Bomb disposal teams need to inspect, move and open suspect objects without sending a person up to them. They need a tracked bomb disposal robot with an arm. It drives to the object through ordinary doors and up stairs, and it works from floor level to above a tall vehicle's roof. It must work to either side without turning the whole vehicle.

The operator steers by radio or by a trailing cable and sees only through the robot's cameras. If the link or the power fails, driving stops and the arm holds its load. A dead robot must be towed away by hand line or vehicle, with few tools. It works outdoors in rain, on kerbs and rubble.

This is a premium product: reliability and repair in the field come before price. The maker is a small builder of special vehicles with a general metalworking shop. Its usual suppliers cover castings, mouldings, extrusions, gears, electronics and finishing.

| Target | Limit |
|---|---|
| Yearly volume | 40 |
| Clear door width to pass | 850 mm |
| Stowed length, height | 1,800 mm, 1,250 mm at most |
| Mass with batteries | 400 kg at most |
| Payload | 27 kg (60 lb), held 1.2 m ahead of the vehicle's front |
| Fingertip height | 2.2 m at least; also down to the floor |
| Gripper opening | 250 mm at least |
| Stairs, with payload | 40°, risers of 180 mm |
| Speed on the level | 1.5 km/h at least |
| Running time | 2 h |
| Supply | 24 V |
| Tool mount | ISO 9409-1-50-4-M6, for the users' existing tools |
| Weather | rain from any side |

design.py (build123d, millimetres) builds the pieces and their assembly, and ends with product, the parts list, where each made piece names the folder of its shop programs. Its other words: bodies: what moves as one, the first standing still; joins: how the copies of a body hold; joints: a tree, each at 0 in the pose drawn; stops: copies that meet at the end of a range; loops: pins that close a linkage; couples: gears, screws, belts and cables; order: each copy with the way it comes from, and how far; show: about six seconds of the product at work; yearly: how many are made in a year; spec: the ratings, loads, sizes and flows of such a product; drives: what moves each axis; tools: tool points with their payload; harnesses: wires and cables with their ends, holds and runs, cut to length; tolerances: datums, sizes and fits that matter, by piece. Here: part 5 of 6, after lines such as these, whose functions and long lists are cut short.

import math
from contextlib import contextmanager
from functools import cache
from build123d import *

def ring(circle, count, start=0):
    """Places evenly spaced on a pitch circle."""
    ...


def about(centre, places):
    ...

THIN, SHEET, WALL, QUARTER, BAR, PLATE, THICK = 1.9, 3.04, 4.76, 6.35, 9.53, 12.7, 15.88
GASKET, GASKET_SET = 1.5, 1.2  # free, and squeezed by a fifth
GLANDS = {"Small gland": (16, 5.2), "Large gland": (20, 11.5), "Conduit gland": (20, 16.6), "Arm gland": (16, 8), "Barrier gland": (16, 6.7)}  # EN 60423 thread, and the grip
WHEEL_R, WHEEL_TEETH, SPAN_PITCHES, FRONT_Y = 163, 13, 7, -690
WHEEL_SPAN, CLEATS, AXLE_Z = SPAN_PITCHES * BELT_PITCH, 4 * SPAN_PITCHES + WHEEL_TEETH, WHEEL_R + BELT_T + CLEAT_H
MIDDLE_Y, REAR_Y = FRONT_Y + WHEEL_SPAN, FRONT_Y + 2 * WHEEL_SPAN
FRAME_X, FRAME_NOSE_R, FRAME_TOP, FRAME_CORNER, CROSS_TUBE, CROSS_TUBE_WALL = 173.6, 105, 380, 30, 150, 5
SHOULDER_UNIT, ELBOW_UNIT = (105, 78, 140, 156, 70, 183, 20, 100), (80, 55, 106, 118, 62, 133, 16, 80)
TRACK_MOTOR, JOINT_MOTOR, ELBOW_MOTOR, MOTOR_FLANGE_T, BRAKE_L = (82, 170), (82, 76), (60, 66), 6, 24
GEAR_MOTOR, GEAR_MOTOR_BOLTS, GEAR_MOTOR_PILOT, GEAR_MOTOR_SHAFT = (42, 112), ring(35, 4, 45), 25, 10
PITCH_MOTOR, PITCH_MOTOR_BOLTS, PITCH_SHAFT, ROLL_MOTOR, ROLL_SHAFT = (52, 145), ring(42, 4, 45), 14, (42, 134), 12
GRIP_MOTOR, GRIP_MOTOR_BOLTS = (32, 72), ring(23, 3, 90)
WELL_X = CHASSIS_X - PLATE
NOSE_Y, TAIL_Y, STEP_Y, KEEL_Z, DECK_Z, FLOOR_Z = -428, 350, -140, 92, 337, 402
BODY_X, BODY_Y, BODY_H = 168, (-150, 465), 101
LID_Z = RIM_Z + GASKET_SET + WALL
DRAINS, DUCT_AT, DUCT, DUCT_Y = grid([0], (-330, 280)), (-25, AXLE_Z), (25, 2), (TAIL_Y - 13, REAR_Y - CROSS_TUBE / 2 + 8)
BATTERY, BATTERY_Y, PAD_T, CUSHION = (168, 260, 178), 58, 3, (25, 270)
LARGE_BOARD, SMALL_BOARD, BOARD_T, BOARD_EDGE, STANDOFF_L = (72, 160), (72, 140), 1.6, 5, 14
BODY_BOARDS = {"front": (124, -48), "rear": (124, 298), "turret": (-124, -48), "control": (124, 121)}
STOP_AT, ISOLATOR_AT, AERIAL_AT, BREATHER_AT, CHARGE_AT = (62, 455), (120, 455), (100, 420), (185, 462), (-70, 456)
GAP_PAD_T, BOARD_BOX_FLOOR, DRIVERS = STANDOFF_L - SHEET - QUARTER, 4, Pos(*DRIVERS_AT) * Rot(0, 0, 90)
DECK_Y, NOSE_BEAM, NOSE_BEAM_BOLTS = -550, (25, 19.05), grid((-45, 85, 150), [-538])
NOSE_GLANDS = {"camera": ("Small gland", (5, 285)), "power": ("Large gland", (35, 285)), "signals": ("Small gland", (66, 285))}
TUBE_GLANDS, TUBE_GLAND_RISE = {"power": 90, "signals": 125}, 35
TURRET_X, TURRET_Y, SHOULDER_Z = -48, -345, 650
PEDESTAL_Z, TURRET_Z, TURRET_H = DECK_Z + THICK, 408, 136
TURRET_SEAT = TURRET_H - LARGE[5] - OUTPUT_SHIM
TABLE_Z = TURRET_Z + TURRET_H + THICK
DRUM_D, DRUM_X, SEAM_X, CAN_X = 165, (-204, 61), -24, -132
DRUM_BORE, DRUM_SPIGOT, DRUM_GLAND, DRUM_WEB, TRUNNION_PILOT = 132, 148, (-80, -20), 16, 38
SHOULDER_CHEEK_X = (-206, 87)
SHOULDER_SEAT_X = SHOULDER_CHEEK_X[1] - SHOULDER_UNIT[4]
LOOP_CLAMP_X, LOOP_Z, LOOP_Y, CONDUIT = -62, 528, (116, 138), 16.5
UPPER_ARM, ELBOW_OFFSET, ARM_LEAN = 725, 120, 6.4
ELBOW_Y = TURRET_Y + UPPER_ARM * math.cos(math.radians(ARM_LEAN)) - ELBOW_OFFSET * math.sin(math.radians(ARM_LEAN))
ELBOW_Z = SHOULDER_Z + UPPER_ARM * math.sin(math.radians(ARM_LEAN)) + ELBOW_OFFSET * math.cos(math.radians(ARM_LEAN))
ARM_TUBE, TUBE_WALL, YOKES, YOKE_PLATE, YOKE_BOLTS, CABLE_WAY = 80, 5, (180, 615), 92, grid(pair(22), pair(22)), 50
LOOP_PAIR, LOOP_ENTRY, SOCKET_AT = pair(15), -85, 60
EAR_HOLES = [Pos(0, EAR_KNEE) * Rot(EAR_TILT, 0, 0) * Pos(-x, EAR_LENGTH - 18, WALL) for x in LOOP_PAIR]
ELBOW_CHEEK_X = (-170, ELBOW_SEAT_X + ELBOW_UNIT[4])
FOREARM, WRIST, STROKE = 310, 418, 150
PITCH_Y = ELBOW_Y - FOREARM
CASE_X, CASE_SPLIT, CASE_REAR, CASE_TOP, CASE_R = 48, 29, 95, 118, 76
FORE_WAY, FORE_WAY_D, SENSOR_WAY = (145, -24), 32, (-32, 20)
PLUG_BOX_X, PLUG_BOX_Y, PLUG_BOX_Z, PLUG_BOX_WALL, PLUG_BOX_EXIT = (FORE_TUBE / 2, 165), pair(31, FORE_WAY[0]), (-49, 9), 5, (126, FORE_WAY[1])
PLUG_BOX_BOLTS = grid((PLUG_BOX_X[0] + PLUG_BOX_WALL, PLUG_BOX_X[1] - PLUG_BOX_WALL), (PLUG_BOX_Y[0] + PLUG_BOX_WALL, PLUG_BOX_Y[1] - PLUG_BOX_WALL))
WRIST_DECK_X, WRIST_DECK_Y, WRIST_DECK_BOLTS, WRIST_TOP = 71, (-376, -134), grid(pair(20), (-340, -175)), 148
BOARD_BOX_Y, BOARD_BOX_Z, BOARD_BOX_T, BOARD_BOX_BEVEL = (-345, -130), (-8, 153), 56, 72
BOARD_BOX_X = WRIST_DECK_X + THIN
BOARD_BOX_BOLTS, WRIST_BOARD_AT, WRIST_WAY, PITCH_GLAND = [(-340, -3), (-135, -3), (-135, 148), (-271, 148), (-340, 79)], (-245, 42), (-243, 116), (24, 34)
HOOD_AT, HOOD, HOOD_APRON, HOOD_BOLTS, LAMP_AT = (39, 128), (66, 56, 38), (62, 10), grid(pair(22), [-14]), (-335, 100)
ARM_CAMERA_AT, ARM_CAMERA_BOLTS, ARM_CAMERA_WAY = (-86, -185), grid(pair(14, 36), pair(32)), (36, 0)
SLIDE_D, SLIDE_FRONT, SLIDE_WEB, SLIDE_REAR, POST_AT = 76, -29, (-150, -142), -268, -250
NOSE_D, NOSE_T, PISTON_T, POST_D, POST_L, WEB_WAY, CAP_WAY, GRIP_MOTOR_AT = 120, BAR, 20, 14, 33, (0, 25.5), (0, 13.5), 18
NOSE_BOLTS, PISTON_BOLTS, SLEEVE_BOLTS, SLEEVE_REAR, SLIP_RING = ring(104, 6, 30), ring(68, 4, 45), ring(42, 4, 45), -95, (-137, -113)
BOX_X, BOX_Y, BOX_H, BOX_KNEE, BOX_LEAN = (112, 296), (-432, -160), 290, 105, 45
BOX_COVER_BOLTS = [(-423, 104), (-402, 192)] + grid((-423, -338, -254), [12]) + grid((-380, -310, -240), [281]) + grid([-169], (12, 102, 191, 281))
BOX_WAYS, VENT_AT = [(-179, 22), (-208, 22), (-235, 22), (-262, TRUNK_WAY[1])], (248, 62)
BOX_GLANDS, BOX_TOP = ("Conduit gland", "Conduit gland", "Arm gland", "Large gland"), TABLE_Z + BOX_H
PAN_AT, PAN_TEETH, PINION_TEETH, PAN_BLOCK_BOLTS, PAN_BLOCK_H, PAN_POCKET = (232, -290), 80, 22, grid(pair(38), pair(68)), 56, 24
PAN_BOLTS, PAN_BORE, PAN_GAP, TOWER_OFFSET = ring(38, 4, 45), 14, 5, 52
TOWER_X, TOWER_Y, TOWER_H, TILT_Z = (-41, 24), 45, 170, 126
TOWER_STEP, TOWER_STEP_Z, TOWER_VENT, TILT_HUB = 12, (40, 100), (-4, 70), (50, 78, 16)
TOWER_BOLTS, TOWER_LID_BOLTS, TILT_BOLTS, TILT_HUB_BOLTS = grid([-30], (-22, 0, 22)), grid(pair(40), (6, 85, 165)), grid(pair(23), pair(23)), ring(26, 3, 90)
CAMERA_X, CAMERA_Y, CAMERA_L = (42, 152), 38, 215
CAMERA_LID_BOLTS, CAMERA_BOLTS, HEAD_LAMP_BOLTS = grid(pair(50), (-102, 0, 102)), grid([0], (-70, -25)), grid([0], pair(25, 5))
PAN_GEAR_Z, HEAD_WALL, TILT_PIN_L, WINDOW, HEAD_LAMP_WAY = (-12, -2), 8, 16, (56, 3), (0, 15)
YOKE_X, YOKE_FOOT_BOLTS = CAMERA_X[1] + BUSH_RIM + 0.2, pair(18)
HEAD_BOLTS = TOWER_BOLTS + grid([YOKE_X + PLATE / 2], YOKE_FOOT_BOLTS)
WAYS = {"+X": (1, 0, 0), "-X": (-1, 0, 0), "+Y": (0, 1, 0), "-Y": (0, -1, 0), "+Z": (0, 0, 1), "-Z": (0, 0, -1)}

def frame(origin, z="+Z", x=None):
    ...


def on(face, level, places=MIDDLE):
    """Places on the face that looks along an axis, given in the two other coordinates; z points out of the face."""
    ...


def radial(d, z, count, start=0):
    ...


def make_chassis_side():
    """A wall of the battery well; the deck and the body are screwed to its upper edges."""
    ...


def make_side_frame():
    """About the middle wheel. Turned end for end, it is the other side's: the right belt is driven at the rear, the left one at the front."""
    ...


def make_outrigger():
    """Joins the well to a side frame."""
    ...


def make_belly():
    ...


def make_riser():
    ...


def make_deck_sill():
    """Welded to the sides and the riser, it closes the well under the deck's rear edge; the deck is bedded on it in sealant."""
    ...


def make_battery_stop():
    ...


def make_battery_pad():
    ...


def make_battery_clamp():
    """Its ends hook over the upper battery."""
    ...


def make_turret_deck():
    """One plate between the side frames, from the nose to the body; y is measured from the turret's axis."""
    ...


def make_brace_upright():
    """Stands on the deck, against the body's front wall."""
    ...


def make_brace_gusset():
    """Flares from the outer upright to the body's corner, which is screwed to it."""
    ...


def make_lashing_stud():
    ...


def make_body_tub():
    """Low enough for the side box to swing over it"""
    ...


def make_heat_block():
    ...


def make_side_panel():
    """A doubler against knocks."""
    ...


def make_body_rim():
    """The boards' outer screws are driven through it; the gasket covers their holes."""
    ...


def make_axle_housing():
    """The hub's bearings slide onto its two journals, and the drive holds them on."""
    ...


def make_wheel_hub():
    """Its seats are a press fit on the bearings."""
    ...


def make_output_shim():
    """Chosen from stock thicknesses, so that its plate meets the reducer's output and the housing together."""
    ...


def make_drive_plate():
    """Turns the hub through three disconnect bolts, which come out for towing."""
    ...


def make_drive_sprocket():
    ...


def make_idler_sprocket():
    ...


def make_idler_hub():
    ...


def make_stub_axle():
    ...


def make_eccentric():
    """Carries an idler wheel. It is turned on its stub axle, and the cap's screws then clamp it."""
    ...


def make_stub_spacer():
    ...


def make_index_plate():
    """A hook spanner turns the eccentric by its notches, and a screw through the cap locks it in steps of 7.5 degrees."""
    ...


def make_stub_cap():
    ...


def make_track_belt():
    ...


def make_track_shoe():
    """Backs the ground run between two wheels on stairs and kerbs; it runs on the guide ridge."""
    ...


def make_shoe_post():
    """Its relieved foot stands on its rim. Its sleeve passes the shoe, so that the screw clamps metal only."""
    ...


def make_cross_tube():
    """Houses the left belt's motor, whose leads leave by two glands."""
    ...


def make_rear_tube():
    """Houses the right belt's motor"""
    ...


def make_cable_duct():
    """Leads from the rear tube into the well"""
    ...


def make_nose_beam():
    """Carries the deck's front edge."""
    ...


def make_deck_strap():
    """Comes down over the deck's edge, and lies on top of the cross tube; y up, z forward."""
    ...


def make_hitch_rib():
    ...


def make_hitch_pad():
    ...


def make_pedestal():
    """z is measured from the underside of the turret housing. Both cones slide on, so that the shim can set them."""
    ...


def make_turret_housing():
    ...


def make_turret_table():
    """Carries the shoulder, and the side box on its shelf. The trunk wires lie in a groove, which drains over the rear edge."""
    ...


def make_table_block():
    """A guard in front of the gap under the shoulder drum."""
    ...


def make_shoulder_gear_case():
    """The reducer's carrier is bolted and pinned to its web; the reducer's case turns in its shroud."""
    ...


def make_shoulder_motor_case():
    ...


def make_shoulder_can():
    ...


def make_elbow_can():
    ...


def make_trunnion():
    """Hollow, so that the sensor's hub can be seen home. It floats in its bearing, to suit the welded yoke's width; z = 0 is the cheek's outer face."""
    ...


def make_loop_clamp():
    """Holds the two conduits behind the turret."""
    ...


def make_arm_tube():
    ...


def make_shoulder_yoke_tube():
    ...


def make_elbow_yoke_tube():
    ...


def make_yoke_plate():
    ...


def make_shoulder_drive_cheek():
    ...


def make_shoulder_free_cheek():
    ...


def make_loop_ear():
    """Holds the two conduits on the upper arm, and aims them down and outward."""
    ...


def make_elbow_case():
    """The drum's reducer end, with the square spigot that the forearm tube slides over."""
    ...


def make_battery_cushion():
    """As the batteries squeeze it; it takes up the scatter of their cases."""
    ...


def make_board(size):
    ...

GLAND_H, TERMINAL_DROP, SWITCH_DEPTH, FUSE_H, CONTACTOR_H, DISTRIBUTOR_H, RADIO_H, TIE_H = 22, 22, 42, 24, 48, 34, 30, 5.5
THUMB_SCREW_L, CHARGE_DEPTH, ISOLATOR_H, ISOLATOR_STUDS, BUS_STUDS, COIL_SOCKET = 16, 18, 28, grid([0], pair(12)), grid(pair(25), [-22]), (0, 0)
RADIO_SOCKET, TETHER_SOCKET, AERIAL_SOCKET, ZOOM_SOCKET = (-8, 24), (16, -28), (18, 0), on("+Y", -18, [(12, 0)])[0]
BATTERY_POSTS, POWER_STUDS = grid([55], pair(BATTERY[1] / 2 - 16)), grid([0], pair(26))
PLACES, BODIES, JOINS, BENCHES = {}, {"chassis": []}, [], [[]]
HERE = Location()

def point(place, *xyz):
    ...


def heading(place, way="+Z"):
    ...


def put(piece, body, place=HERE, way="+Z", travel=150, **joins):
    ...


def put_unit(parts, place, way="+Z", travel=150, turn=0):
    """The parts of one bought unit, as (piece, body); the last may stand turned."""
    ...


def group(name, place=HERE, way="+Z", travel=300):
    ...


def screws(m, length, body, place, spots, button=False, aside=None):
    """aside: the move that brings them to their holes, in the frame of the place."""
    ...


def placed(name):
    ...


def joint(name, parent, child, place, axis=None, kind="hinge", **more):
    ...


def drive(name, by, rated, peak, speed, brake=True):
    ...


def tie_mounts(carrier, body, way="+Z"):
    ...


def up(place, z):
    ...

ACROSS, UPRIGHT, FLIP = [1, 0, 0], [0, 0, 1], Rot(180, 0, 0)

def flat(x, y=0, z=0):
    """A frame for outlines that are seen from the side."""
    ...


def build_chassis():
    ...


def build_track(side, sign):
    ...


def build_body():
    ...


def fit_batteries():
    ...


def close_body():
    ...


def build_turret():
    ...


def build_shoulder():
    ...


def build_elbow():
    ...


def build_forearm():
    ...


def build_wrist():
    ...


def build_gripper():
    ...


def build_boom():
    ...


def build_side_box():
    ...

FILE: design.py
def build_head():
    body, top = "head", HEAD_TOP
    with group("tilt tower"):
        put("Head base", body, up(top, -THIN - PLATE))
        put("Head cover", body, up(top, -THIN))
        tie_mounts(put("Tilt tower", body, TOWER), body)
        screws(5, 16, body, top, on("-Z", 5.5 - THIN - PLATE, TOWER_BOLTS))
    screws(5, 25, body, top, on("+Z", 0, about((TOWER_OFFSET, 0), PAN_BOLTS)))
    unit = put_unit([("Tilt motor", body), ("Tilt motor shaft", "camera")], TILT, "-Z", turn=90)
    put("Tilt seal", "camera", up(TILT, HEAD_WALL), press=unit[1])
    put("Tilt hub", body, up(TILT, HEAD_WALL))
    screws(4, 25, body, TILT, on("-Z", -4, TILT_BOLTS))
    put("Vent cap", body, top * on("-Y", -TOWER_Y - TOWER_STEP, [TOWER_VENT])[0], travel=30)
    with group("camera", CAMERA, "+X"):
        case = put("Camera case", "camera", CAMERA)
        half = (CAMERA_X[1] - CAMERA_X[0]) / 2
        put("Tilt pin", "camera", CAMERA * on("+X", half)[0])
        screws(6, 25, "camera", CAMERA, on("+X", half + TILT_PIN_L))
        put("Window", "camera", CAMERA * on("-Y", WINDOW[1] - CAMERA_L / 2)[0], glue=case)
        tie_mounts(case, "camera")
        put("Zoom camera", "camera", CAMERA)
        screws(4, 16, "camera", CAMERA, on("-Z", -CAMERA_Y, CAMERA_BOLTS))
    screws(4, 16, "camera", CAMERA, on("+X", HEAD_WALL + 1 - half, TILT_HUB_BOLTS))
    yoke = top * frame((YOKE_X, 0, 0), "+X")
    with group("head yoke", yoke):
        put("Bush", body, yoke * on("-Z", 0, [(0, TILT_Z)])[0], press=put("Head yoke", body, yoke))
    screws(5, 16, body, top, on("-Z", 5.5 - THIN - PLATE, HEAD_BOLTS[len(TOWER_BOLTS):]), aside=(100, 0, 0))
    joint("tilt", body, "camera", TILT, [-1, 0, 0], range=[0, 180])
    drive("tilt", unit, 5, 8, 30)  # its worm holds it, not a brake


def close_covers():
    outer = GASKET_SET + SHEET
    for name, body, face, bolts, way in (("Plug box lid", "forearm", up(WRIST_ORIGIN, PLUG_BOX_Z[1]), PLUG_BOX_BOLTS, "+Z"),
                                         ("Tower lid", "head", up(TOWER, TOWER_X[1] - TOWER_X[0]), TOWER_LID_BOLTS, "+Y"),
                                         ("Box cover", "turret", frame((BOX_X[1], 0, TABLE_Z), "+X"), BOX_COVER_BOLTS, "+Z"),
                                         ("Board box lid", "wrist", up(WRIST_AXIS, BOARD_BOX_X + BOARD_BOX_T), BOARD_BOX_BOLTS, "+Y")):
        way = way if way == "+Z" else [(0, 0, 2), (0, 200, 0)]
        put(name.rpartition(" ")[0] + " gasket", body, face, way)
        put(name, body, up(face, GASKET_SET), way)
        screws(4, 10, body, face, on("+Z", outer, bolts), button=True)
    face = up(CAMERA, CAMERA_Y)
    put("Camera gasket", "camera", face, travel=60)
    with group("camera lid", face, travel=60):
        lid = put("Camera lid", "camera", up(face, GASKET_SET))
        put("Grommet", "camera", face * Pos(*HEAD_LAMP_WAY, outer - 8), "-Z", press=lid)
        put("Head lamp", "camera", up(face, outer))
        screws(4, 10, "camera", face, on("-Z", GASKET_SET, HEAD_LAMP_BOLTS), button=True)
    screws(4, 10, "camera", face, on("+Z", outer, CAMERA_LID_BOLTS), button=True)


# The links' frames in the stowed pose
FRONT_TUBE, STRAP = flat(0, FRONT_Y, AXLE_Z), frame((0, DECK_Y, 0), "-Y")
TURRET, DRUM = Pos(TURRET_X, TURRET_Y, TURRET_Z), frame((0, TURRET_Y, SHOULDER_Z), "+X")
ARM, ELBOW = DRUM * Rot(0, 0, ARM_LEAN), frame((TURRET_X, ELBOW_Y, ELBOW_Z), "+X")
CHEEKS, WRIST_ORIGIN = ELBOW * Rot(0, 0, ARM_LEAN), Pos(TURRET_X, PITCH_Y, ELBOW_Z)
WRIST_AXIS, TOOL = WRIST_ORIGIN * frame((0, 0, 0), "+X"), WRIST_ORIGIN * frame((0, -WRIST, 0), "-Y")
HAND, PAN = WRIST_ORIGIN * Pos(0, -WRIST) * Rot(0, 0, 180), Pos(*PAN_AT, BOX_TOP - WALL)
HEAD_TOP = PAN * Pos(-TOWER_OFFSET, 0, WALL + PAN_GAP + PLATE + THIN)
TOWER, TILT = HEAD_TOP * frame((TOWER_X[1], 0, 0), "-X", "-Y"), HEAD_TOP * frame((TOWER_X[1] - HEAD_WALL, 0, TILT_Z), "+X")
CAMERA, ARM_CAMERA = HEAD_TOP * frame((sum(CAMERA_X) / 2, 0, TILT_Z), "-Y"), WRIST_ORIGIN * Pos(*ARM_CAMERA_AT, WRIST_TOP)
HOOD_FRAME = WRIST_ORIGIN * on("-Y", WRIST_DECK_Y[0] - THIN - 0.5, [HOOD_AT])[0]
LAMP_FRAME, POST = WRIST_ORIGIN * on("-X", -BOARD_BOX_X, [LAMP_AT])[0], TOOL * on("+Y", 31, [(0, POST_AT)])[0]
WRIST_BOARD, EAR = WRIST_AXIS * Pos(*WRIST_BOARD_AT, BOARD_BOX_X) * Rot(0, 0, 90), ARM * frame((YOKES[0], 0, SHOULDER_CHEEK_X[0] - PLATE), "-Z", "-X")

# Cable glands; z points out
DRUM_EXIT = DRUM * Rot(0, 0, DRUM_GLAND[1]) * on("+X", DRUM_D / 2, [(0, DRUM_GLAND[0])])[0]
YOKE_EXIT = CHEEKS * on("+Z", ELBOW_CHEEK_X[1] + PLATE, [(YOKES[1] - UPPER_ARM, -ELBOW_OFFSET)])[0]
FORE_ENTRY, FORE_EXIT = WRIST_ORIGIN * on("+X", PLUG_BOX_X[1], [FORE_WAY])[0], WRIST_ORIGIN * on("-Y", PLUG_BOX_Y[0], [PLUG_BOX_EXIT])[0]
COVER_ENTRY = WRIST_AXIS * on("+Z", BOARD_BOX_X + BOARD_BOX_FLOOR, [WRIST_WAY])[0]  # its nut is inside the board box
BOX_ENTRY = up(WRIST_AXIS, BOARD_BOX_X) * on("+X", BOARD_BOX_Y[1], [PITCH_GLAND])[0]
TRUNK_SEAL = up(TURRET, TURRET_SEAT + 2)
NOSE_EXITS = {name: on("-Y", NOSE_Y + 6, [at])[0] for name, (_, at) in NOSE_GLANDS.items()}
TUBE_EXITS = {name: FRONT_TUBE * radial(CROSS_TUBE, x, 1, TUBE_GLAND_RISE)[0] for name, x in TUBE_GLANDS.items()}
BOX_EXITS = on("-X", BOX_X[0], about((0, TABLE_Z), BOX_WAYS))
TOOL_SOCKET = ARM * on("+Y", ARM_TUBE / 2, [(YOKES[0] + LOOP_PAIR[0], TURRET_X + SOCKET_AT)])[0]
STOP, ISOLATOR = on("-X", -BODY_X, [STOP_AT])[0], on("-X", SHEET - BODY_X, [ISOLATOR_AT])[0]

# Tie mounts, by the piece that they are bonded to
LOOM_Z, WELL_TIE_Z, TIE_MOUNTS = 486, 372, {}
TIES = {"Riser-1": {name: frame((x, STEP_Y + WALL, WELL_TIE_Z), "+Y", "+Z") for name, x in (("turret drive", -58), ("well", -5), ("drive camera", 22), ("front power", 50), ("front signals", 74))},
        "Chassis side-1": {"rear axle": frame((WELL_X, 298, WELL_TIE_Z), "-X", "+Z")},
        "Body tub-1": {**{f"side {k}": frame((BODY_X - SHEET, y, LOOM_Z), "-X", "+Y") for k, y in enumerate((375, 218, 32), 1)},
                       **{f"front {k}": frame((x, BODY_Y[0] + SHEET, LOOM_Z), "+Y") for k, x in enumerate((60, -55), 1)},
                       "back": frame((-35, BODY_Y[1] - SHEET, LOOM_Z), "-Y")},
        "Body lid-1": {"lid": frame((-60, 150, LID_Z - WALL), "-Z", "+Y")},
        "Box wall-1": {"box": frame((BOX_X[0] + WALL, -362, 673), "+X", "+Z")},
        "Elbow motor-1": {"elbow": ELBOW * frame((-ELBOW_MOTOR[0] / 2 - 0.5, 0, -63), "-X", "+Z")},
        "Wrist cover-1": {"cover": WRIST_ORIGIN * frame((0, -290, WRIST_TOP - THIN), "-Z", "+Y")},
        "Tilt tower-1": {"tower": HEAD_TOP * frame((-26, 9 - TOWER_Y, 72), "+Y", "+Z")},
        "Camera case-1": {"camera": CAMERA * frame((-15, 48, HEAD_WALL - CAMERA_Y), "+Z", "+Y")}}
LOOPS = []

build_chassis()
build_track("left", -1)
build_track("right", 1)
build_turret()
build_body()
fit_batteries()
build_shoulder()
build_elbow()
build_forearm()
build_wrist()
build_gripper()
build_boom()
build_side_box()
close_covers()
close_body()


# ---------------------------------------------------------------- wiring

# Each board's sockets: place, turn, and the nets from pin 1 on; spare ways keep the radio's, the camera's and the contactor's plugs apart
BUS = "+24L GND CANH CANL"
SOCKETS = {
    "Drive board": {"J1": ((8, 22), 90, "GND +24M"), "J2": ((0, 70), 0, "M1A M1B"), "J3": ((0, -70), 0, "M2A M2B"), "J4": ((-25, 26), 90, "+24B BRAKE_1 +5V GND SENSE_1A SENSE_1B GND +5V GND POT_1 GND -"),
                    "J5": ((-25, -26), 90, "+24B BRAKE_2 +5V GND SENSE_2A SENSE_2B GND +5V GND POT_2 GND -"), "J6": ((10, -22), 90, BUS + " +24B GND"),
                    "J7": ((20, 22), 90, "GND +24M"), "J8": ((17, -70), 180, "M2A M2B")},
    "Servo board": {"J1": ((-18, -32), 0, f"+24B GND {BUS} VIDEO_OUT GND"), "J2": ((-18, -17), 0, f"+24B GND {BUS} VIDEO_IN VIDEO_BACK"), "J3": ((2, -17), 0, BUS + " +24B GND"),
                    "J4": ((-24, 38), 0, "M1A M1B +24F BRAKE_1 +5V GND POT_1 GND"), "J5": ((24, 28), 90, "M2A M2B +5V GND POT_2 +12V GND VIDEO_A ZOOM +12V LAMP -"),
                    "J6": ((24, -18), 90, "M3A M3B M4A M4B +12V GND VIDEO_B ZOOM +24F BRAKE_3 +5V GND HALL_3 +5V HALL_4 -"), "J7": ((-16, -56), 0, "GND +24S"), "J8": ((2, -56), 0, "GND +24S")},
    "Control board": {"J1": ((0, 54), 0, "LIVE GND STOP COIL +24B GND +24L STOP - -"), "J2": ((0, -8), 0, BUS + " +24B GND"), "J3": ((0, 14), 0, BUS + " +24B GND"), "J4": ((0, -24), 0, BUS + " +24B GND"),
                      "J5": ((0, -40), 0, BUS + " +24B GND VIDEO_IN VIDEO_BACK"),
                      "J6": ((0, 34), 0, "+12V GND TX RX VIDEO_OUT GND MIC SPEAKER - - - -"), "J7": ((0, -56), 0, "+12V GND VIDEO_A GND MIC SPEAKER - - - - - - - -")}}
HARNESSES = []
COLOURS = {"GND": "black", "+24": "red", "LIVE": "red", "+12": "orange", "+5": "pink", "CANH": "yellow", "CANL": "green", "BRAKE": "violet", "VIDEO": "white", "M1A": "brown", "M2A": "brown",
           "M3A": "brown", "M4A": "brown", "M": "blue", "": "grey"}

HEAVY, MEDIUM, LIGHT, SMALL_WIRE, FINE, PAIR = "AWG12 silicone", "AWG16 silicone", "AWG20 PTFE", "AWG22 PTFE", "AWG26 PTFE", "2x0.14 screened twisted robot cable"
TRIPLE, QUAD = "3x0.14 screened twisted robot cable", "4x0.14 screened twisted robot cable"
CABLE_D = {PAIR: 2.4, TRIPLE: 2.7, QUAD: 3}  # thin-walled, in FEP


def plug(board_name, ref):
    return {"board": board_name, "ref": ref, "fitted_in_place": True, "keyed": "by its branch's length and a numbered sleeve"}


def terminal(name, at, out, row=None, by="lead", **more):
    """An end on a bought unit, in the unit's own frame. Wires are threaded first, and get their housings after."""
    place = placed(name) * frame(at, out, row)
    return {"on": name, "by": by, "at": point(place, 0, 0, 0), "out": heading(place), "row": heading(place, "+X"), "fitted_in_place": "Micro-Fit" in by, **more}


def trunk_plug(out, mates):
    """Half of the round plug pair between the main loom and the trunk, over the batteries; the live half is the socket."""
    return {"by": "M23 12", "at": [32, 10, 487], "out": list(WAYS[out]), "row": ACROSS, "mates": mates + ".plug", "body": "chassis", "fitted_in_place": True}


def forearm_plug(name, out, mates):
    """Half of a plug pair in the forearm's plug box; the live half is the socket."""
    by, y, z = {"elbow power": ("Mini-Fit 2x2", 10, -3), "elbow signals": ("Micro-Fit 2x5", -3, -10), "pitch drive": ("Micro-Fit 2x4", -2, 10)}[name]
    at = point(WRIST_ORIGIN, PLUG_BOX_X[0] + 38, FORE_WAY[0] + y, FORE_WAY[1] + z)
    return {"by": by, "at": at, "out": list(WAYS[out]), "row": [0, 1, 0], "mates": f"{mates}.{name}", "body": "forearm", "fitted_in_place": True}


def later(step_name, **items):
    """Ends or holds that are plugged or closed at another step than their harness."""
    return {name: {**item, "after": step_name} for name, item in items.items()}


def tags(name, at, out, row=None):
    """Solder tags, wired on the bench."""
    return terminal(name, at, out, row, "solder", pitch=2.5, after=name)


def lug(name, at, out, stud="+Z"):
    return terminal(name, at, out, stud, "ring M6")


def brake_lead(name, motor, at=(0, 0), **more):
    return terminal(name, (*at, -motor[1] - MOTOR_FLANGE_T - BRAKE_L), "-Z", **more)


def tie(name, d, early=False):
    """early: closed on the bench, before its housing is shut."""
    mount, place = TIE_MOUNTS[name]
    return {"tie": mount, "at": point(place, 0, 0, TIE_H + d / 2), "along": heading(place, "+X"), **({"after": mount} if early else {})}


def grip(name, place):
    return {"by": name, "at": point(place, 0, 0, 0), "along": heading(place)}


def gland(place):
    return grip(next(f"{piece}-{k}" for piece in GLANDS for k, p in enumerate(PLACES[piece], 1) if p is place), up(place, GLAND_H - 6))


def breakout(place, z=-18):
    """Where the branches meet at a gland."""
    return {"at": point(place, 0, 0, z), "along": heading(place)}


def run(start, length, end, *points, place=HERE, cover=None):
    via = [start, length, *[point(place, *p) for p in points], end]
    return {"via": via, "cover": cover} if cover else via


def harness(name, after, ends, holds, runs, links):
    """A link is (end, its pins, other end, its first pin, wire, amps); a board's socket names the nets, unless they follow.
    A pin beyond a cable's cores takes its screen, which is grounded at the board only."""
    def net(end, pin):
        return "board" in ends[end] and SOCKETS[ends[end]["board"].rpartition("-")[0]][ends[end]["ref"]][2].split()[pin - 1]

    wires, cables = [], []
    for a, pins, b, first, size, amps, *named in links:
        cores = []
        for k, pin in enumerate(pins):
            nets = named[k] if named else ">".join(dict.fromkeys(filter(None, (net(a, pin), net(b, first + k)))))
            cores.append([nets, str(pin), str(first + k), next(c for start, c in COLOURS.items() if nets.startswith(start)), amps])
        if size in CABLE_D:
            for screen in cores[int(size[0]):]:
                screen[3] = "screen"
            cables.append({"kind": size, "d": CABLE_D[size], "from": a, "to": b, "cores": cores})
        else:
            wires += [[nets, f"{a}.{p}", f"{b}.{q}", f"{size} {colour}", amps] for nets, p, q, colour, _ in cores]
    HARNESSES.append({"name": name, "after": after, "ends": ends, "holds": holds, "runs": runs, "wires": wires, "cables": cables})


def power_links(motor, plugs):
    """The track motor has two leads to each pole, and a plug on each pair."""
    return [(ref, (1, 2), motor, 2 * k + 1, *{"track": (HEAVY, 22), "turret": (MEDIUM, 5)}[motor]) for k, ref in enumerate(plugs)]


def signal_links(motor, ref, first):
    """Brake and encoder."""
    return [(ref, (1, 2), motor, first, SMALL_WIRE, 0.5), (ref, range(3, 8), motor, first + 2, QUAD, 0.05)]


def wire_batteries():
    (front, rear), (near, far) = ([(*p, BATTERY[2] - TERMINAL_DROP) for p in BATTERY_POSTS], POWER_STUDS)
    upper, lower = [(*p, -ISOLATOR_H) for p in ISOLATOR_STUDS]
    for name, after, net, a, b, length, *points in [
            ("Battery minus", "@battery 1", "GND", lug("Battery-1", rear, "+Y"), lug("Distributor-1", (*BUS_STUDS[1], DISTRIBUTOR_H), "-Y"), 295, (48, 220, 285), (32, 270, 400), (25, 330, 442)),
            ("Battery link", "@battery 1", "+12V", lug("Battery-1", front, "-Y"), lug("Battery-2", rear, "+Y"), 260, (48, -95, 285), (0, -102, 352), (-48, -95, 425)),
            ("Battery plus", "Battery nut-1", "+24V", lug("Battery-2", front, "-Y"), lug("Main fuse-1", (*far, FUSE_H), "+X"), 115, (-65, 230, 442)),
            ("Fuse lead", "Battery nut-1", "+24V", lug("Main fuse-1", (*near, FUSE_H), "-Y"), lug("Isolator-1", lower, "+X", "-Z"), 62),
            ("Isolator lead", "Battery nut-1", "+24V", lug("Isolator-1", upper, "+X", "-Z"), lug("Contactor-1", (*near, CONTACTOR_H), "-Y"), 160),
            ("Contactor lead", "Battery nut-1", "+24M", lug("Contactor-1", (*far, CONTACTOR_H), "+X"), lug("Distributor-1", (*BUS_STUDS[0], DISTRIBUTOR_H), (-2, -1, 0)), 90)]:
        harness(name, after, {"a": a, "b": b}, {}, [run("a", length, "b", *points)], [("a", [1], "b", 1, "35 mm2 flex", 88, net)])
    harness("Charging", "Battery nut-1", {"socket": terminal("Charge socket-1", (0, 0, -CHARGE_DEPTH), "-Z", by="ferrule", pitch=8), "fuse": terminal("Main fuse-1", (17, 0, 12), "+X", by="ferrule"),
                                          "bus": terminal("Distributor-1", (-50, -20, 20), "-X", by="ferrule")}, {},
            [run("socket", 255, "fuse", (-76, 408, 448), (-84, 330, 420), (-76, 250, 417)), run("socket", 85, "bus", (-70, 408, 446))],
            [("socket", [1], "fuse", 1, MEDIUM, 15, "+24V"), ("socket", [2], "bus", 1, MEDIUM, 15, "GND")])


def wire_axles():
    """The front motor's leads cross the open bay under the deck in two sleeves; the rear one's pass the duct."""
    front, rear = ({ref: plug(f"Drive board-{k}", ref) for ref in ("J3", "J5", "J8")} for k in (1, 2))
    glands = lambda name: {"tube": gland(TUBE_EXITS[name]), "nose": gland(NOSE_EXITS[name])}
    harness("Front axle power", "Control board-1", {"J3": front["J3"], "J8": front["J8"], "track": brake_lead("Track brake-1", TRACK_MOTOR, (10, -8))},
            {**glands("power"), "tie": tie("front power", 11), "fork": {"at": [72, -100, 478], "along": [0.8, 0.5, 0.3]}},
            [run("track", 210, "tube", (30, -703, 190), (78, -684, 201), cover="ties"), run("tube", 200, "nose", (80, -570, 272), (45, -490, 285), cover="sleeve"),
             run("nose", 395, "tie", (42, -300, 280), (50, -170, 285), (50, -124, 325), cover="braid"), run("tie", 125, "fork", (52, -120, 450), cover="braid"),
             run("fork", 95, "J3", (108, -112, 484)), run("fork", 120, "J8", (122, -102, 492))], power_links("track", ["J3", "J8"]))
    harness("Front axle signals", "Control board-1", {"J5": front["J5"], "track": brake_lead("Track brake-1", TRACK_MOTOR, (10, 22))}, {**glands("signals"), "tie": tie("front signals", 5)},
            [run("track", 280, "tube", (60, -715, 170), (115, -685, 195)), run("tube", 205, "nose", (115, -570, 270), (76, -490, 285), cover="sleeve"),
             run("nose", 385, "tie", (68, -300, 282), (72, -170, 290), (74, -126, 328), cover="braid"), run("tie", 155, "J5", (74, -122, 425), (78, -96, 456), (95, -80, 460))], signal_links("track", "J5", 1))
    harness("Rear axle", "Control board-1", {**rear, "track": brake_lead("Track brake-2", TRACK_MOTOR)}, {"tie": tie("rear axle", 12), "fork": {"at": [72, 298, 445], "along": UPRIGHT}},
            [run("track", 415, "tie", (-10, REAR_Y - 12, AXLE_Z), (DUCT_AT[0], DUCT_Y[1] + 10, AXLE_Z), (DUCT_AT[0], DUCT_Y[0] - 10, AXLE_Z), (0, 275, 215), (60, 285, 290), cover="braid"), run("tie", 76, "fork", cover="braid"),
             run("fork", 155, "J3", (85, 273, 484), (118, 234, 482)), run("fork", 80, "J5", (80, 290, 466), (96, 275, 460)), run("fork", 170, "J8", (88, 280, 490), (130, 245, 488))],
            power_links("track", ["J3", "J8"]) + signal_links("track", "J5", 5))
    harness("Turret drive", "Control board-1", {"J2": plug("Drive board-3", "J2"), "J4": plug("Drive board-3", "J4"), "turret": brake_lead("Turret brake-1", JOINT_MOTOR, (-20, 22))},
            {"tie": tie("turret drive", 6)},
            [run("turret", 290, "tie", (-70, -295, 308), (-65, -165, 298), (-60, -127, 322), cover="braid"), run("tie", 180, "J2", (-66, -122, 450), (-100, -116, 476)), run("tie", 160, "J4", (-62, -115, 440), (-88, -85, 462))],
            power_links("turret", ["J2"]) + signal_links("turret", "J4", 3))


def wire_body():
    """The main loom runs along the walls of the body."""
    drives = {"front": "Drive board-1", "rear": "Drive board-2", "turret": "Drive board-3"}
    ends = {**{f"J{k}": plug("Control board-1", f"J{k}") for k in range(1, 8)}, **{name + " feed": plug(b, "J1") for name, b in drives.items()}, **{name + " bus": plug(b, "J6") for name, b in drives.items()},
            **{name + " second feed": plug(drives[name], "J7") for name in ("front", "rear")}, "plug": trunk_plug("+Y", "Trunk"),
            "ways": terminal("Distributor-1", (50, 12, 26), "+X", by="ferrule", pitch=6), "axle ways": terminal("Distributor-1", (50, 12, 12), "+X", by="ferrule", pitch=6),
            "contactor": terminal("Contactor-1", (*COIL_SOCKET, CONTACTOR_H), "+Z", by="Micro-Fit 2x2"), "radio": terminal("Radio-1", (*RADIO_SOCKET, RADIO_H), "+Z", by="Micro-Fit 2x4"),
            "stop": terminal("Stop button-1", (0, 0, -SWITCH_DEPTH), "-Z", by="ferrule", pitch=8), "camera": terminal("Drive camera-1", (32, 0, -62), "+Y")}
    holds = {**{name: tie(name, d) for name, d in (("back", 6), ("side 1", 19), ("side 2", 17), ("side 3", 14), ("front 1", 9), ("front 2", 6), ("drive camera", 5))}, "nose": gland(NOSE_EXITS["camera"])}
    socket_way = lambda ref, side: [(136, BODY_BOARDS["control"][1] + SOCKETS["Control board"][ref][0][1] + 14 * side, 468)]
    runs = [run("ways", 160, "side 1", (100, 430, 462), (140, 418, 484)), run("axle ways", 160, "side 1", (108, 424, 432), (146, 416, 470)),
            run("back", 245, "side 1", (100, 450, LOOM_Z + 8), (146, 422, LOOM_Z + 8), cover="braid"),
            run("back", 130, "radio", (-110, 445, 482)), run("back", 200, "contactor", (-85, 430, 490), (-118, 340, 490)),
            run("side 1", 165, "side 2", cover="braid"), run("side 2", 195, "side 3", cover="braid"), run("side 3", 250, "front 1", (152, -85, LOOM_Z + 4), (120, -132, LOOM_Z + 8), cover="braid"),
            run("front 1", 120, "front 2", cover="braid"), run("front 1", 140, "drive camera", (28, -132, 462), cover="braid"),
            run("side 1", 100, "rear feed", (134, 333, 476)), run("side 1", 100, "rear second feed", (146, 333, 472)), run("side 2", 90, "rear bus", (140, 266, 468)),
            run("side 3", 95, "front feed", (134, -14, 476)), run("side 3", 95, "front second feed", (146, -14, 472)), run("side 3", 140, "front bus", (142, -55, 470)),
            *[run("side 2", tail, ref, *socket_way(ref, 1)) for ref, tail in (("J1", 85), ("J6", 105), ("J3", 125), ("J5", 180))],
            *[run("side 3", tail, ref, *socket_way(ref, -1)) for ref, tail in (("J2", 120), ("J4", 105), ("J7", 80))],
            run("side 2", 210, "plug", (130, 165, 494), (75, 128, 492), (38, 102, 489), cover="braid"),
            run("front 2", 205, "turret feed", (-105, -125, 492), (-128, -45, 484)), run("front 2", 195, "turret bus", (-112, -128, 490), (-136, -82, 468)),
            run("front 2", 260, "stop", (-92, -115, 494), (-95, 20, 475), (-100, 56, 458)),
            run("drive camera", 390, "nose", (23, -127, 322), (22, -160, 295), (12, -280, 288), cover="braid"), run("nose", 180, "camera", (-8, -480, 278), (-45, -492, 268), (-80, -510, 282), cover="sleeve")]
    links = [(name, (1, 2), "axle ways", 2 * k + 1, HEAVY, 28) for k, name in enumerate(("rear feed", "rear second feed", "front feed", "front second feed"))]
    links += [("plug", (1, 2), "ways", 1, HEAVY, 20, "GND", "+24M"), ("plug", (3, 4), "ways", 3, "AWG14 silicone", 15, "GND", "+24S"), ("turret feed", (1, 2), "ways", 5, MEDIUM, 7)]
    for ref, end, pin, logic, brakes in (("J2", "front bus", 1, 0.1, 1), ("J3", "rear bus", 1, 0.1, 1), ("J4", "turret bus", 1, 0.1, 0.9), ("J5", "plug", 5, 1.2, 1.6)):
        links += [(ref, (1, 2), end, pin, SMALL_WIRE, logic), (ref, (3, 4), end, pin + 2, PAIR, 0.05), (ref, [5], end, pin + 4, SMALL_WIRE, brakes)]
    harness("Main loom", "@side box", ends, holds, runs, links + [
        ("J5", (7, 8), "plug", 10, PAIR, 0.02), ("J1", [2], "ways", 7, LIGHT, 3), ("J1", (1, 3, 4), "contactor", 1, LIGHT, 3), ("J1", [5], "contactor", 4, LIGHT, 4.5), ("J1", (7, 8), "stop", 1, SMALL_WIRE, 0.3),
        ("J6", (1, 2, 3, 4), "radio", 1, SMALL_WIRE, 0.7), ("J6", (5, 6), "radio", 5, PAIR, 0.02), ("J6", (7, 8), "radio", 7, PAIR, 0.02),
        ("J7", (1, 2), "camera", 1, SMALL_WIRE, 0.3), ("J7", (3, 4), "camera", 3, PAIR, 0.02), ("J7", (5, 6), "camera", 5, PAIR, 0.02)])
    harness("Trunk", "@side box", {"plug": trunk_plug("-Y", "Main loom"), "drive": plug("Drive board-4", "J1"), "servo": plug("Servo board-2", "J7"), "bus": plug("Servo board-2", "J1")},
            {"well": tie("well", 12), "turret": grip("Trunk seal-1", up(TRUNK_SEAL, 4)), "box": gland(BOX_EXITS[3])},
            [run("plug", 172, "well", (28, -95, 482), (6, -120, 445), cover="braid"),
             run("well", 545, "turret", (-6, -124, 325), (-13, -155, 285), (-35, -260, 268), (-46, -330, 290), (TURRET_X, TURRET_Y, 345), cover="braid"),
             run("turret", 240, "box", (TURRET_X, -330, 560), (-42, -300, 571), (-12, -278, 578), (24, -274, 578), (62, -263, 578), cover="braid"),
             run("box", 195, "bus", (150, -262, 592), (186, -280, 634), (190, -312, 628)), run("box", 155, "servo", (150, -262, 592), (176, -272, 626)), run("box", 245, "drive", (150, -260, 590), (190, -252, 640), (245, -266, 651))],
            [("drive", (1, 2), "plug", 1, HEAVY, 20), ("servo", (1, 2), "plug", 3, "AWG14 silicone", 15), ("bus", (3, 4), "plug", 5, SMALL_WIRE, 1.2), ("bus", (5, 6), "plug", 7, PAIR, 0.05),
             ("bus", [1], "plug", 9, SMALL_WIRE, 1.6), ("bus", (7, 8), "plug", 10, PAIR, 0.02, "VIDEO_OUT>VIDEO_IN", "GND>VIDEO_BACK")])
    harness("Reel", "Lid gasket-1", {"J3": plug("Drive board-3", "J3"), "J5": plug("Drive board-3", "J5"), "reel": terminal("Reel motor-1", (-8, 8, 0), "-Z"),
                                     "tether": terminal("Radio-1", (*TETHER_SOCKET, RADIO_H), "+Z", by="Micro-Fit 2x1")}, {"tie": tie("lid", 5)},
            [run("J3", 195, "tie", (-115, 35, 484), (-65, 95, 490)), run("J5", 230, "tie", (-92, -10, 476), (-55, 80, 484)), run("tie", 130, "reel", (-52, 205, 495), (-20, 230, 495)),
             run("reel", 230, "tether", (-18, 255, 490), (-70, 345, 480), (-104, 380, 470))],
            [("J3", (1, 2), "reel", 1, MEDIUM, 1.5), ("J5", (1, 2), "reel", 3, SMALL_WIRE, 0.4), ("tether", (1, 2), "reel", 5, PAIR, 0.05, "LINE_A", "LINE_B")])
    harness("Aerial", "Lid gasket-1", {"radio": terminal("Radio-1", (*AERIAL_SOCKET, RADIO_H + 2), "+Z", by="SMA"), "aerial": terminal("Aerial-1", (0, 0, -14), "-Z")}, {},
            [run("radio", 250, "aerial", (-85, 412, 478), (20, 420, 462), (75, 420, 474))], [])
    HARNESSES[-1]["cables"] = [{"kind": "coax RG316", "d": 2.5, "from": "radio", "to": "aerial"}]


def shoulder_loop(k, lengths, *points):
    """A grey conduit from the side box, behind the turret, and in a slanting loop round the drum's left end into the upper arm."""
    along, y = YOKES[0] + LOOP_PAIR[k], TURRET_Y + LOOP_Y[k]
    holds = {"box": gland(BOX_EXITS[1 - k]), "clamp": grip("Loop clamp-1", frame((TURRET_X + LOOP_CLAMP_X, y, LOOP_Z), "+X")), "ear": grip("Loop ear-1", EAR * up(EAR_HOLES[k], -WALL / 2)),
             "yoke": grip("Shoulder yoke tube-1", ARM * frame((along, (ARM_TUBE - TUBE_WALL) / 2, TURRET_X + LOOP_ENTRY), "+Y"))}
    bight = [[(-237, -232, 512), (-300, -250, 497), (-345, -262, 520), (-345, -250, 575), (-315, -220, 645), (-275, -198, 702)],
             [(-237, -205, 522), (-312, -195, 512), (-368, -185, 545), (-382, -176, 600), (-360, -168, 655), (-316, -162, 697)]][k]
    cover = "grey conduit 12"
    return holds, [run("box", lengths[0], "clamp", *points, cover=cover), run("clamp", lengths[1], "ear", *bight, cover=cover),
                   run("ear", lengths[2], "yoke", (along, 88, TURRET_X + LOOP_ENTRY - 52), (along, 72, TURRET_X + LOOP_ENTRY - 12), place=ARM, cover=cover)]


def wire_arm():
    """Each drive is wired while its housing is open. The elbow's and the pitch drive's leads end in the plug box, so that the long loom branches only under lids.
    It crosses the elbow in a free loop between two glands that point the same way from the same radius: the loop swings half the elbow's angle, and isn't twisted."""
    sensor = lambda k, turn, end=terminal: end(f"Angle sensor-{k}", (*ring(60, 1, turn)[0], 9), (*ring(2, 1, turn)[0], 0), "+Z")
    way, drum = ring(2, 1, DRUM_GLAND[1])[0], DRUM * Rot(0, 0, DRUM_GLAND[1])
    harness("Shoulder", gland(DRUM_EXIT)["by"], {**later("@side box", J2=plug("Drive board-4", "J2"), J4=plug("Drive board-4", "J4")), "sensor": sensor(1, DRUM_GLAND[1]),
                                                 "motor": terminal("Shoulder motor-1", (*ring(JOINT_MOTOR[0], 1, DRUM_GLAND[1])[0], DRUM_GLAND[0] - SHOULDER_SEAT_X + SHOULDER_UNIT[1] - 40), (*way, 1.5), (*ring(2, 1, DRUM_GLAND[1] + 90)[0], 0))},
            {"meet": breakout(DRUM_EXIT, -20), "drum": gland(DRUM_EXIT), **later("@side box", box=gland(BOX_EXITS[2]))},
            [run("motor", 46, "meet"), run("sensor", 125, "meet", (52, 0, -160), (45, 0, -100), place=drum), run("meet", 37, "drum"),
             run("drum", 210, "box", (-62, -222, 604), (-10, -220, 600), (45, -232, 588), cover="sleeve"),
             run("box", 220, "J2", (165, -233, 595), (205, -230, 641), (243, -230, 641)), run("box", 185, "J4", (165, -236, 595), (205, -246, 623), (223, -268, 621))],
            [("J2", (1, 2), "motor", 1, MEDIUM, 13), ("J4", (1, 2), "motor", 3, SMALL_WIRE, 0.5), ("J4", range(3, 8), "motor", 5, QUAD, 0.05), ("J4", range(8, 12), "sensor", 1, TRIPLE, 0.01)])
    harness("Elbow", TIE_MOUNTS["elbow"][0], {"motor": brake_lead("Elbow brake-1", ELBOW_MOTOR, (0, 20), by="ferrule", pitch=3.5), "sensor": sensor(2, 205),
                                              **{name: forearm_plug(name, "-X", "Arm") for name in ("elbow power", "elbow signals")}},
            {"elbow": tie("elbow", 6.5), "fork": breakout(WRIST_AXIS * Pos(FORE_WAY[0] + 8, FORE_WAY[1] - 6), 25)},
            [run("elbow", 110, "motor", (-30, 26, -85), (-14, 36, -116), place=ELBOW), run("elbow", 130, "sensor", (-40, -20, -90), (-43, -21, -130), place=ELBOW),
             run("elbow", 180, "fork", (-45, -2, -31), (-58, -5, -24), (-85, -16, -18), (-115, -26, -12), (-148, -30, 0), place=ELBOW), run("fork", 55, "elbow power"), run("fork", 60, "elbow signals")],
            [("elbow power", (1, 2), "motor", 1, "AWG16 PTFE", 7, "M2A", "M2B"), ("elbow power", (3, 4), "motor", 3, SMALL_WIRE, 0.5, "+24B", "BRAKE_2"),
             ("elbow signals", range(1, 6), "motor", 5, QUAD, 0.05, "+5V", "GND", "SENSE_2A", "SENSE_2B", "GND"), ("elbow signals", range(6, 10), "sensor", 1, TRIPLE, 0.01, "+5V", "GND", "POT_2", "GND")])
    harness("Pitch", "@pitch gearbox", {"pitch drive": forearm_plug("pitch drive", "-X", "Arm"), "sensor": sensor(3, 35, tags),
                                        "motor": terminal("Pitch motor-1", (*ring(PITCH_MOTOR[0], 1, 225)[0], CASE_REAR + PLATE - FORE_WAY[0]), (-1, -1, 0), "+Z", "ferrule", pitch=3.5, after="Pitch motor-1")}, {},
            [run("motor", 65, "pitch drive"), run("sensor", 180, "pitch drive", (55, *SENSOR_WAY), (110, *SENSOR_WAY), (134, -24, 28), place=WRIST_AXIS)],
            [("pitch drive", (1, 2), "motor", 1, LIGHT, 4.9, "M1A", "M1B"), ("pitch drive", (3, 4), "motor", 3, FINE, 0.3, "+24F", "BRAKE_1"), ("pitch drive", range(5, 9), "sensor", 1, TRIPLE, 0.01, "+5V", "GND", "POT_1", "GND")])
    holds, runs = shoulder_loop(1, (230, 550, 145), (40, -186, 570), (-30, -203, 535))
    harness("Arm", "@side box", {"J3": plug("Drive board-4", "J3"), "J5": plug("Drive board-4", "J5"), "link": plug("Servo board-2", "J2"), "wrist": plug("Servo board-1", "J1"), "J4": plug("Servo board-1", "J4"),
                                 "feed": plug("Servo board-2", "J8"), "wrist feed": plug("Servo board-1", "J7"),
                                 **{name: forearm_plug(name, "+X", name.split()[0].title()) for name in ("elbow power", "elbow signals", "pitch drive")}},
            {**holds, "fork": {"at": [212, -240, 672], "along": [0, -1, 0]}, "exit": gland(YOKE_EXIT), "plug box": gland(FORE_ENTRY), "meet": breakout(FORE_ENTRY), "forearm": gland(FORE_EXIT), "entry": gland(BOX_ENTRY)},
            [*runs, run("box", 205, "fork", (170, -182, 595), (205, -195, 650), cover="ties"), run("fork", 195, "J3", (235, -320, 672), (250, -365, 645)), run("fork", 150, "J5", (222, -305, 660)),
             run("fork", 165, "link", (202, -310, 667), (187, -336, 633)), run("fork", 125, "feed", (180, -285, 658)),
             run("yoke", 690, "exit", (190, 5, -118), (195, 0, -70), (230, 0, TURRET_X), (570, 0, TURRET_X), (610, 0, -6), place=ARM, cover="braid"),
             run("exit", 430, "plug box", (-96, -131, 270), (-130, -78, 335), (-165, -24, 270), place=ELBOW, cover="sleeve"), run("plug box", 34, "meet"),
             run("meet", 51, "elbow power"), run("meet", 54, "elbow signals"), run("meet", 54, "pitch drive"), run("meet", 55, "forearm"),
             run("forearm", 235, "entry", (0, -15, 125), place=WRIST_AXIS, cover="sleeve"),
             run("entry", 120, "wrist", (-170, 24, 115), (-200, 24, 123), place=WRIST_AXIS), run("entry", 190, "J4", (-170, 20, 112), (-230, 12, 118), (-272, 17, 121), place=WRIST_AXIS),
             run("entry", 90, "wrist feed", place=WRIST_AXIS)],
            [("J3", (1, 2), "elbow power", 1, "AWG16 PTFE", 7), ("J5", (1, 2), "elbow power", 3, SMALL_WIRE, 0.5), ("J5", range(3, 8), "elbow signals", 1, QUAD, 0.05), ("J5", range(8, 12), "elbow signals", 6, TRIPLE, 0.01),
             ("feed", (1, 2), "wrist feed", 1, "AWG14 PTFE", 11), ("link", [1], "wrist", 1, SMALL_WIRE, 0.6), ("link", (3, 4), "wrist", 3, SMALL_WIRE, 0.7), ("link", (5, 6), "wrist", 5, PAIR, 0.05),
             ("link", (7, 8), "wrist", 7, PAIR, 0.02), ("J4", (1, 2), "pitch drive", 1, LIGHT, 4.9), ("J4", (3, 4), "pitch drive", 3, FINE, 0.3), ("J4", range(5, 9), "pitch drive", 5, TRIPLE, 0.01)])
    holds, runs = shoulder_loop(0, (225, 525, 145), (40, -210, 574), (0, -220, 550), (-50, -227, 532))
    harness("Tool port", "@side box", {"J6": plug("Servo board-2", "J6"), "socket": terminal("Tool socket-1", (0, 0, -8), "-Z")}, holds,
            [*runs, run("box", 260, "J6", (150, -208, 598), (152, -226, 638), (141, -300, 650), (147, -332, 626), cover="ties"), run("yoke", 195, "socket", (160, 0, -105), (160, 0, -15), place=ARM)],
            [("J6", range(1, 9), "socket", 1, SMALL_WIRE, 1.5)])
    harness("Box link", "@arm board", {"drive": plug("Drive board-4", "J6"), "servo": plug("Servo board-2", "J3")}, {}, [run("servo", 170, "drive", (172, -351, 625), (215, -360, 633), (255, -332, 625))],
            [("drive", (1, 2), "servo", 1, SMALL_WIRE, 0.1), ("drive", (3, 4), "servo", 3, PAIR, 0.05), ("drive", [5], "servo", 5, SMALL_WIRE, 1)])


def wire_wrist():
    """Laid before the cover goes on; its tail is then threaded through the board box's gland, which is potted and tightened from inside that box."""
    ring_length = SLIP_RING[1] - SLIP_RING[0]
    harness("Wrist", "Actuator-1", {**later("Servo board-1", J5=plug("Servo board-1", "J5"), J6=plug("Servo board-1", "J6")), "actuator": terminal("Actuator-1", (0, 33, -126), "+Z"), "lamp": terminal("Arm lamp-1", (0, 0, -11), "-Z"),
                                       "grip camera": tags("Grip camera-1", (0, 0, -9), "-Z"), "arm camera": terminal("Arm camera-1", (*ARM_CAMERA_WAY, 0), "-Z"),
                                       "roll": tags("Roll motor-1", (0, GEAR_MOTOR[0] / 2 - 1, POST_AT - SLIDE_WEB[0]), "+Y", "+Z"), "slip ring": tags("Slip ring-1", (*WEB_WAY, 0), "-Z")},
            {**later("@board box", gland=gland(COVER_ENTRY)), "fork": breakout(COVER_ENTRY, GLAND_H + 6), "split": breakout(COVER_ENTRY, -42), "tie": tie("cover", 5, early=True), "post": grip("Grommet-1", up(POST, POST_L - 4))},
            [run("J5", 85, "fork", (-268, 76, 122), (-250, 105, 122), place=WRIST_AXIS), run("J6", 80, "fork", (-230, 78, 122), (-240, 106, 122), place=WRIST_AXIS), run("fork", 12, "gland"), run("gland", 58, "split"),
             *[run(a, length, b, *points, place=WRIST_ORIGIN) for a, length, b, *points in [
                 ("split", 75, "tie", (10, -252, 128)), ("tie", 130, "actuator", (-12, -322, 135), (-42, -308, 120)), ("tie", 110, "lamp", (-3, -318, 132), (-25, -335, 110)), ("tie", 105, "grip camera"),
                 ("split", 120, "arm camera", (5, -228, 128), (-32, -196, 134)), ("split", 138, "post", (12, -228, 108), (0, -180, 98))]],
             run("post", 45, "roll"), run("post", 150, "slip ring", (0, 27, POST_AT + 4), (*WEB_WAY, POST_AT + 25), place=TOOL)],
            [("J5", (1, 2), "actuator", 1, SMALL_WIRE, 2.3), ("J5", (3, 4, 5), "actuator", 3, FINE, 0.01), ("J5", [6], "grip camera", 1, FINE, 0.1), ("J5", (7, 8), "grip camera", 2, PAIR, 0.1),
             ("J5", (10, 11), "lamp", 1, FINE, 0.5), ("J6", (1, 2), "roll", 1, SMALL_WIRE, 2), ("J6", range(9, 14), "roll", 3, FINE, 0.3),
             ("J6", (3, 4), "slip ring", 1, SMALL_WIRE, 1.8), ("J6", (14, 15), "slip ring", 3, FINE, 0.02), ("J6", (5, 8), "arm camera", 1, FINE, 0.5),
             ("J6", (6, 7), "arm camera", 3, PAIR, 0.5)])
    harness("Grip motor", "Slip ring-1", {"ring": terminal("Slip ring rotor-1", (*CAP_WAY, ring_length), "+Z", by="solder", pitch=1.6), "motor": terminal("Grip motor-1", (*CAP_WAY, -GRIP_MOTOR[1]), "-Z")}, {},
            [run("motor", 23, "ring")], [("ring", (1, 2), "motor", 1, SMALL_WIRE, 1.8, "M4A", "M4B"), ("ring", (3, 4), "motor", 3, FINE, 0.02, "+5V", "HALL_4")])


def wire_head():
    harness("Pan", "@pan unit", {"J4": plug("Servo board-2", "J4"), "motor": terminal("Pan motor-1", (0, 1 - GEAR_MOTOR[0] / 2, 8 - GEAR_MOTOR[1]), "-Y"), "sensor": terminal("Pan sensor-1", (0, 0, -36), "-Z")},
            {"fork": {"at": [186, -372, 672], "along": UPRIGHT}}, [run("J4", 85, "fork"), run("fork", 140, "motor", (200, -325, 704)), run("fork", 130, "sensor")],
            [("J4", (1, 2), "motor", 1, SMALL_WIRE, 0.5), ("J4", (5, 6, 7), "sensor", 1, FINE, 0.01)])
    harness("Head", "@head yoke", {"J5": plug("Servo board-2", "J5"), "tilt": terminal("Tilt motor-1", (20, -45, -26), "-Z", "+Y"), "lamp": terminal("Head lamp-1", (*HEAD_LAMP_WAY, 0), "-Z", by="solder", pitch=1.4),
                                   "zoom": terminal("Zoom camera-1", ZOOM_SOCKET.position, "+Y", by="Micro-Fit 2x2")},
            {name: tie(name, 5) for name in ("box", "tower", "camera")},
            [run("J5", 90, "box"),
             run("box", 417, "tower", (-40, -45, -160), (20, -14, -138), (TOWER_OFFSET, 0, -95), (TOWER_OFFSET + 3, 0, -22), (TOWER_OFFSET - 12, 0, -5.5), (14, 0, -9), (-3, 0, 10),
                 (-17, -18, 45), place=HEAD_TOP),
             run("tower", 90, "tilt", (-28, -15, 98), (-28, 14, 93), place=HEAD_TOP), run("tower", 211, "camera", (-33, -16, 105), (-20, -2, 124), (2, 0, TILT_Z), (50, 0, TILT_Z), (76, 14, TILT_Z + 20), place=HEAD_TOP),
             run("camera", 165, "zoom", (-6, 82, -18), (22, 72, -6), (14, 20, 0), place=CAMERA), run("camera", 155, "lamp", (-22, 84, -5), (-25, 60, 15), (-4, 20, 18), place=CAMERA)],
            [("J5", (1, 2), "tilt", 1, SMALL_WIRE, 0.4), ("J5", (3, 4, 5), "tilt", 3, FINE, 0.01), ("J5", (6, 9), "zoom", 1, FINE, 0.4), ("J5", (7, 8), "zoom", 3, PAIR, 0.4), ("J5", (10, 11), "lamp", 1, FINE, 0.5)])


# Rails. +24V: two 12 V 65 Ah batteries in series, 90 A fuse, isolator; the charging socket joins behind that fuse through 20 A, by Charging.
# +24M: through the contactor to the distributor's fused ways (two of 30 A for each axle, 25 A arm, 10 A turret). +24S: a 15 A way of its own for the servo boards, in AWG14 throughout, by Trunk and Arm.
# +24B: 5 A for all brakes, from the contactor's auxiliary contact, so that a motor that is driven by its load cannot keep them off; AWG20 to the control board, AWG22 from there. +24F: 1 A from it on each servo board, for the AWG26 brake leads.
# +24L: 4 A from the contactor's live side, so radio and cameras stay on in a stop. +12V 2 A and +5V 1 A: converters on the boards.
# Drive boards 1, 2: one track each (40 A) with its brake and encoder, by Front axle power, Front axle signals and Rear axle; their smaller bridge is spare. 3: turret (5 A) by Turret drive; reel and clutch by Reel.
# The turret's encoder is absolute, and is read by clock and data. The controller keeps the sum of all drives under 88 A.
# Drive board 4, fed by Trunk: shoulder (13 A) by Shoulder, elbow (7 A) by Arm and Elbow, each with brake, encoder and potentiometer in screened cables.
# Servo board 1 (11 A): pitch with brake and potentiometer by Arm and Pitch; extension, roll with brake and counter, grip with counter (through the slip ring), two cameras and lamp by Wrist.
# Each board receives the video from the next one as the difference of VIDEO_IN and VIDEO_BACK, which isn't grounded there, so that no motor current flows in the pair.
# Servo board 2 (4 A): Pan; tilt, zoom camera and lamp by Head; Tool port.
# Control board, with the tilt sensor that limits the arm's reach; by Main loom: radio, drive camera, bus; the stop button is in series with the contactor's coil, and a stop or lost link drops +24M, +24S and +24B, which sets all brakes.
wire_batteries()
wire_axles()
wire_body()
wire_arm()
wire_wrist()
wire_head()


def copies(piece, solid):
    return [place * solid for place in PLACES[piece]]


if __name__ == "__main__":
    assembly = Compound(children=[
        *copies("Belly", make_belly()),  # Belly
        *copies("Battery stop", make_battery_stop()),  # Battery stop
        *copies("Chassis side", make_chassis_side()),  # Chassis side
        *copies("Riser", make_riser()),  # Riser
        *copies("Deck sill", make_deck_sill()),  # Deck sill
        *copies("Axle housing", make_axle_housing()),  # Axle housing
        *copies("Wheel hub", make_wheel_hub()),  # Wheel hub
        *copies("Output shim", make_output_shim()),  # Output shim
        *copies("Drive plate", make_drive_plate()),  # Drive plate
        *copies("Track shoe", make_track_shoe()),  # Track shoe
        *copies("Turret deck", make_turret_deck()),  # Turret deck
        *copies("Pedestal", make_pedestal()),  # Pedestal
        *copies("Turret housing", make_turret_housing()),  # Turret housing
        *copies("Loop clamp", make_loop_clamp()),  # Loop clamp
        *copies("Turret table", make_turret_table()),  # Turret table
        *copies("Table block", make_table_block()),  # Table block
        *copies("Lashing stud", make_lashing_stud()),  # Lashing stud
        *copies("Body tub", make_body_tub()),  # Body tub
        *copies("Body rim", make_body_rim()),  # Body rim
        *copies("Side panel", make_side_panel()),  # Side panel
        *copies("Heat block", make_heat_block()),  # Heat block
        *copies("Drive board", make_board(LARGE_BOARD)),  # Drive board
        *copies("Control board", make_board(LARGE_BOARD)),  # Control board
        *copies("Battery pad", make_battery_pad()),  # Battery pad
        *copies("Battery cushion", make_battery_cushion()),  # Battery cushion
        *copies("Battery clamp", make_battery_clamp()),  # Battery clamp
        *copies("Cross tube", make_cross_tube()),  # Cross tube
        *copies("Side frame", make_side_frame()),  # Side frame
        *copies("Outrigger", make_outrigger()),  # Outrigger
        *copies("Rear tube", make_rear_tube()),  # Rear tube
        *copies("Cable duct", make_cable_duct()),  # Cable duct
        *copies("Nose beam", make_nose_beam()),  # Nose beam
        *copies("Brace upright", make_brace_upright()),  # Brace upright
        *copies("Brace gusset", make_brace_gusset()),  # Brace gusset
        *copies("Deck strap", make_deck_strap()),  # Deck strap
        *copies("Hitch rib", make_hitch_rib()),  # Hitch rib
        *copies("Hitch pad", make_hitch_pad()),  # Hitch pad
        *copies("Shoe post", make_shoe_post()),  # Shoe post
        *copies("Stub axle", make_stub_axle()),  # Stub axle
        *copies("Idler hub", make_idler_hub()),  # Idler hub

        *copies("Idler sprocket", make_idler_sprocket()),  # Idler sprocket
        *copies("Eccentric", make_eccentric()),  # Eccentric
        *copies("Stub spacer", make_stub_spacer()),  # Stub spacer
        *copies("Index plate", make_index_plate()),  # Index plate
        *copies("Drive sprocket", make_drive_sprocket()),  # Drive sprocket
        *copies("Track belt", make_track_belt()),  # Track belt
        *copies("Stub cap", make_stub_cap()),  # Stub cap
        *copies("Shoulder gear case", make_shoulder_gear_case()),  # Shoulder gear case
        *copies("Shoulder motor case", make_shoulder_motor_case()),  # Shoulder motor case
        *copies("Shoulder can", make_shoulder_can()),  # Shoulder can
        *copies("Shoulder drive cheek", make_shoulder_drive_cheek()),  # Shoulder drive cheek
        *copies("Arm tube", make_arm_tube()),  # Arm tube
        *copies("Shoulder yoke tube", make_shoulder_yoke_tube()),  # Shoulder yoke tube
        *copies("Yoke plate", make_yoke_plate()),  # Yoke plate
        *copies("Elbow yoke tube", make_elbow_yoke_tube()),  # Elbow yoke tube
        *copies("Shoulder free cheek", make_shoulder_free_cheek()),  # Shoulder free cheek
        *copies("Loop ear", make_loop_ear()),  # Loop ear
        *copies("Trunnion", make_trunnion()),  # Trunnion
        *copies("Elbow case", make_elbow_case()),  # Elbow case
        *copies("Elbow can", make_elbow_can()),  # Elbow can
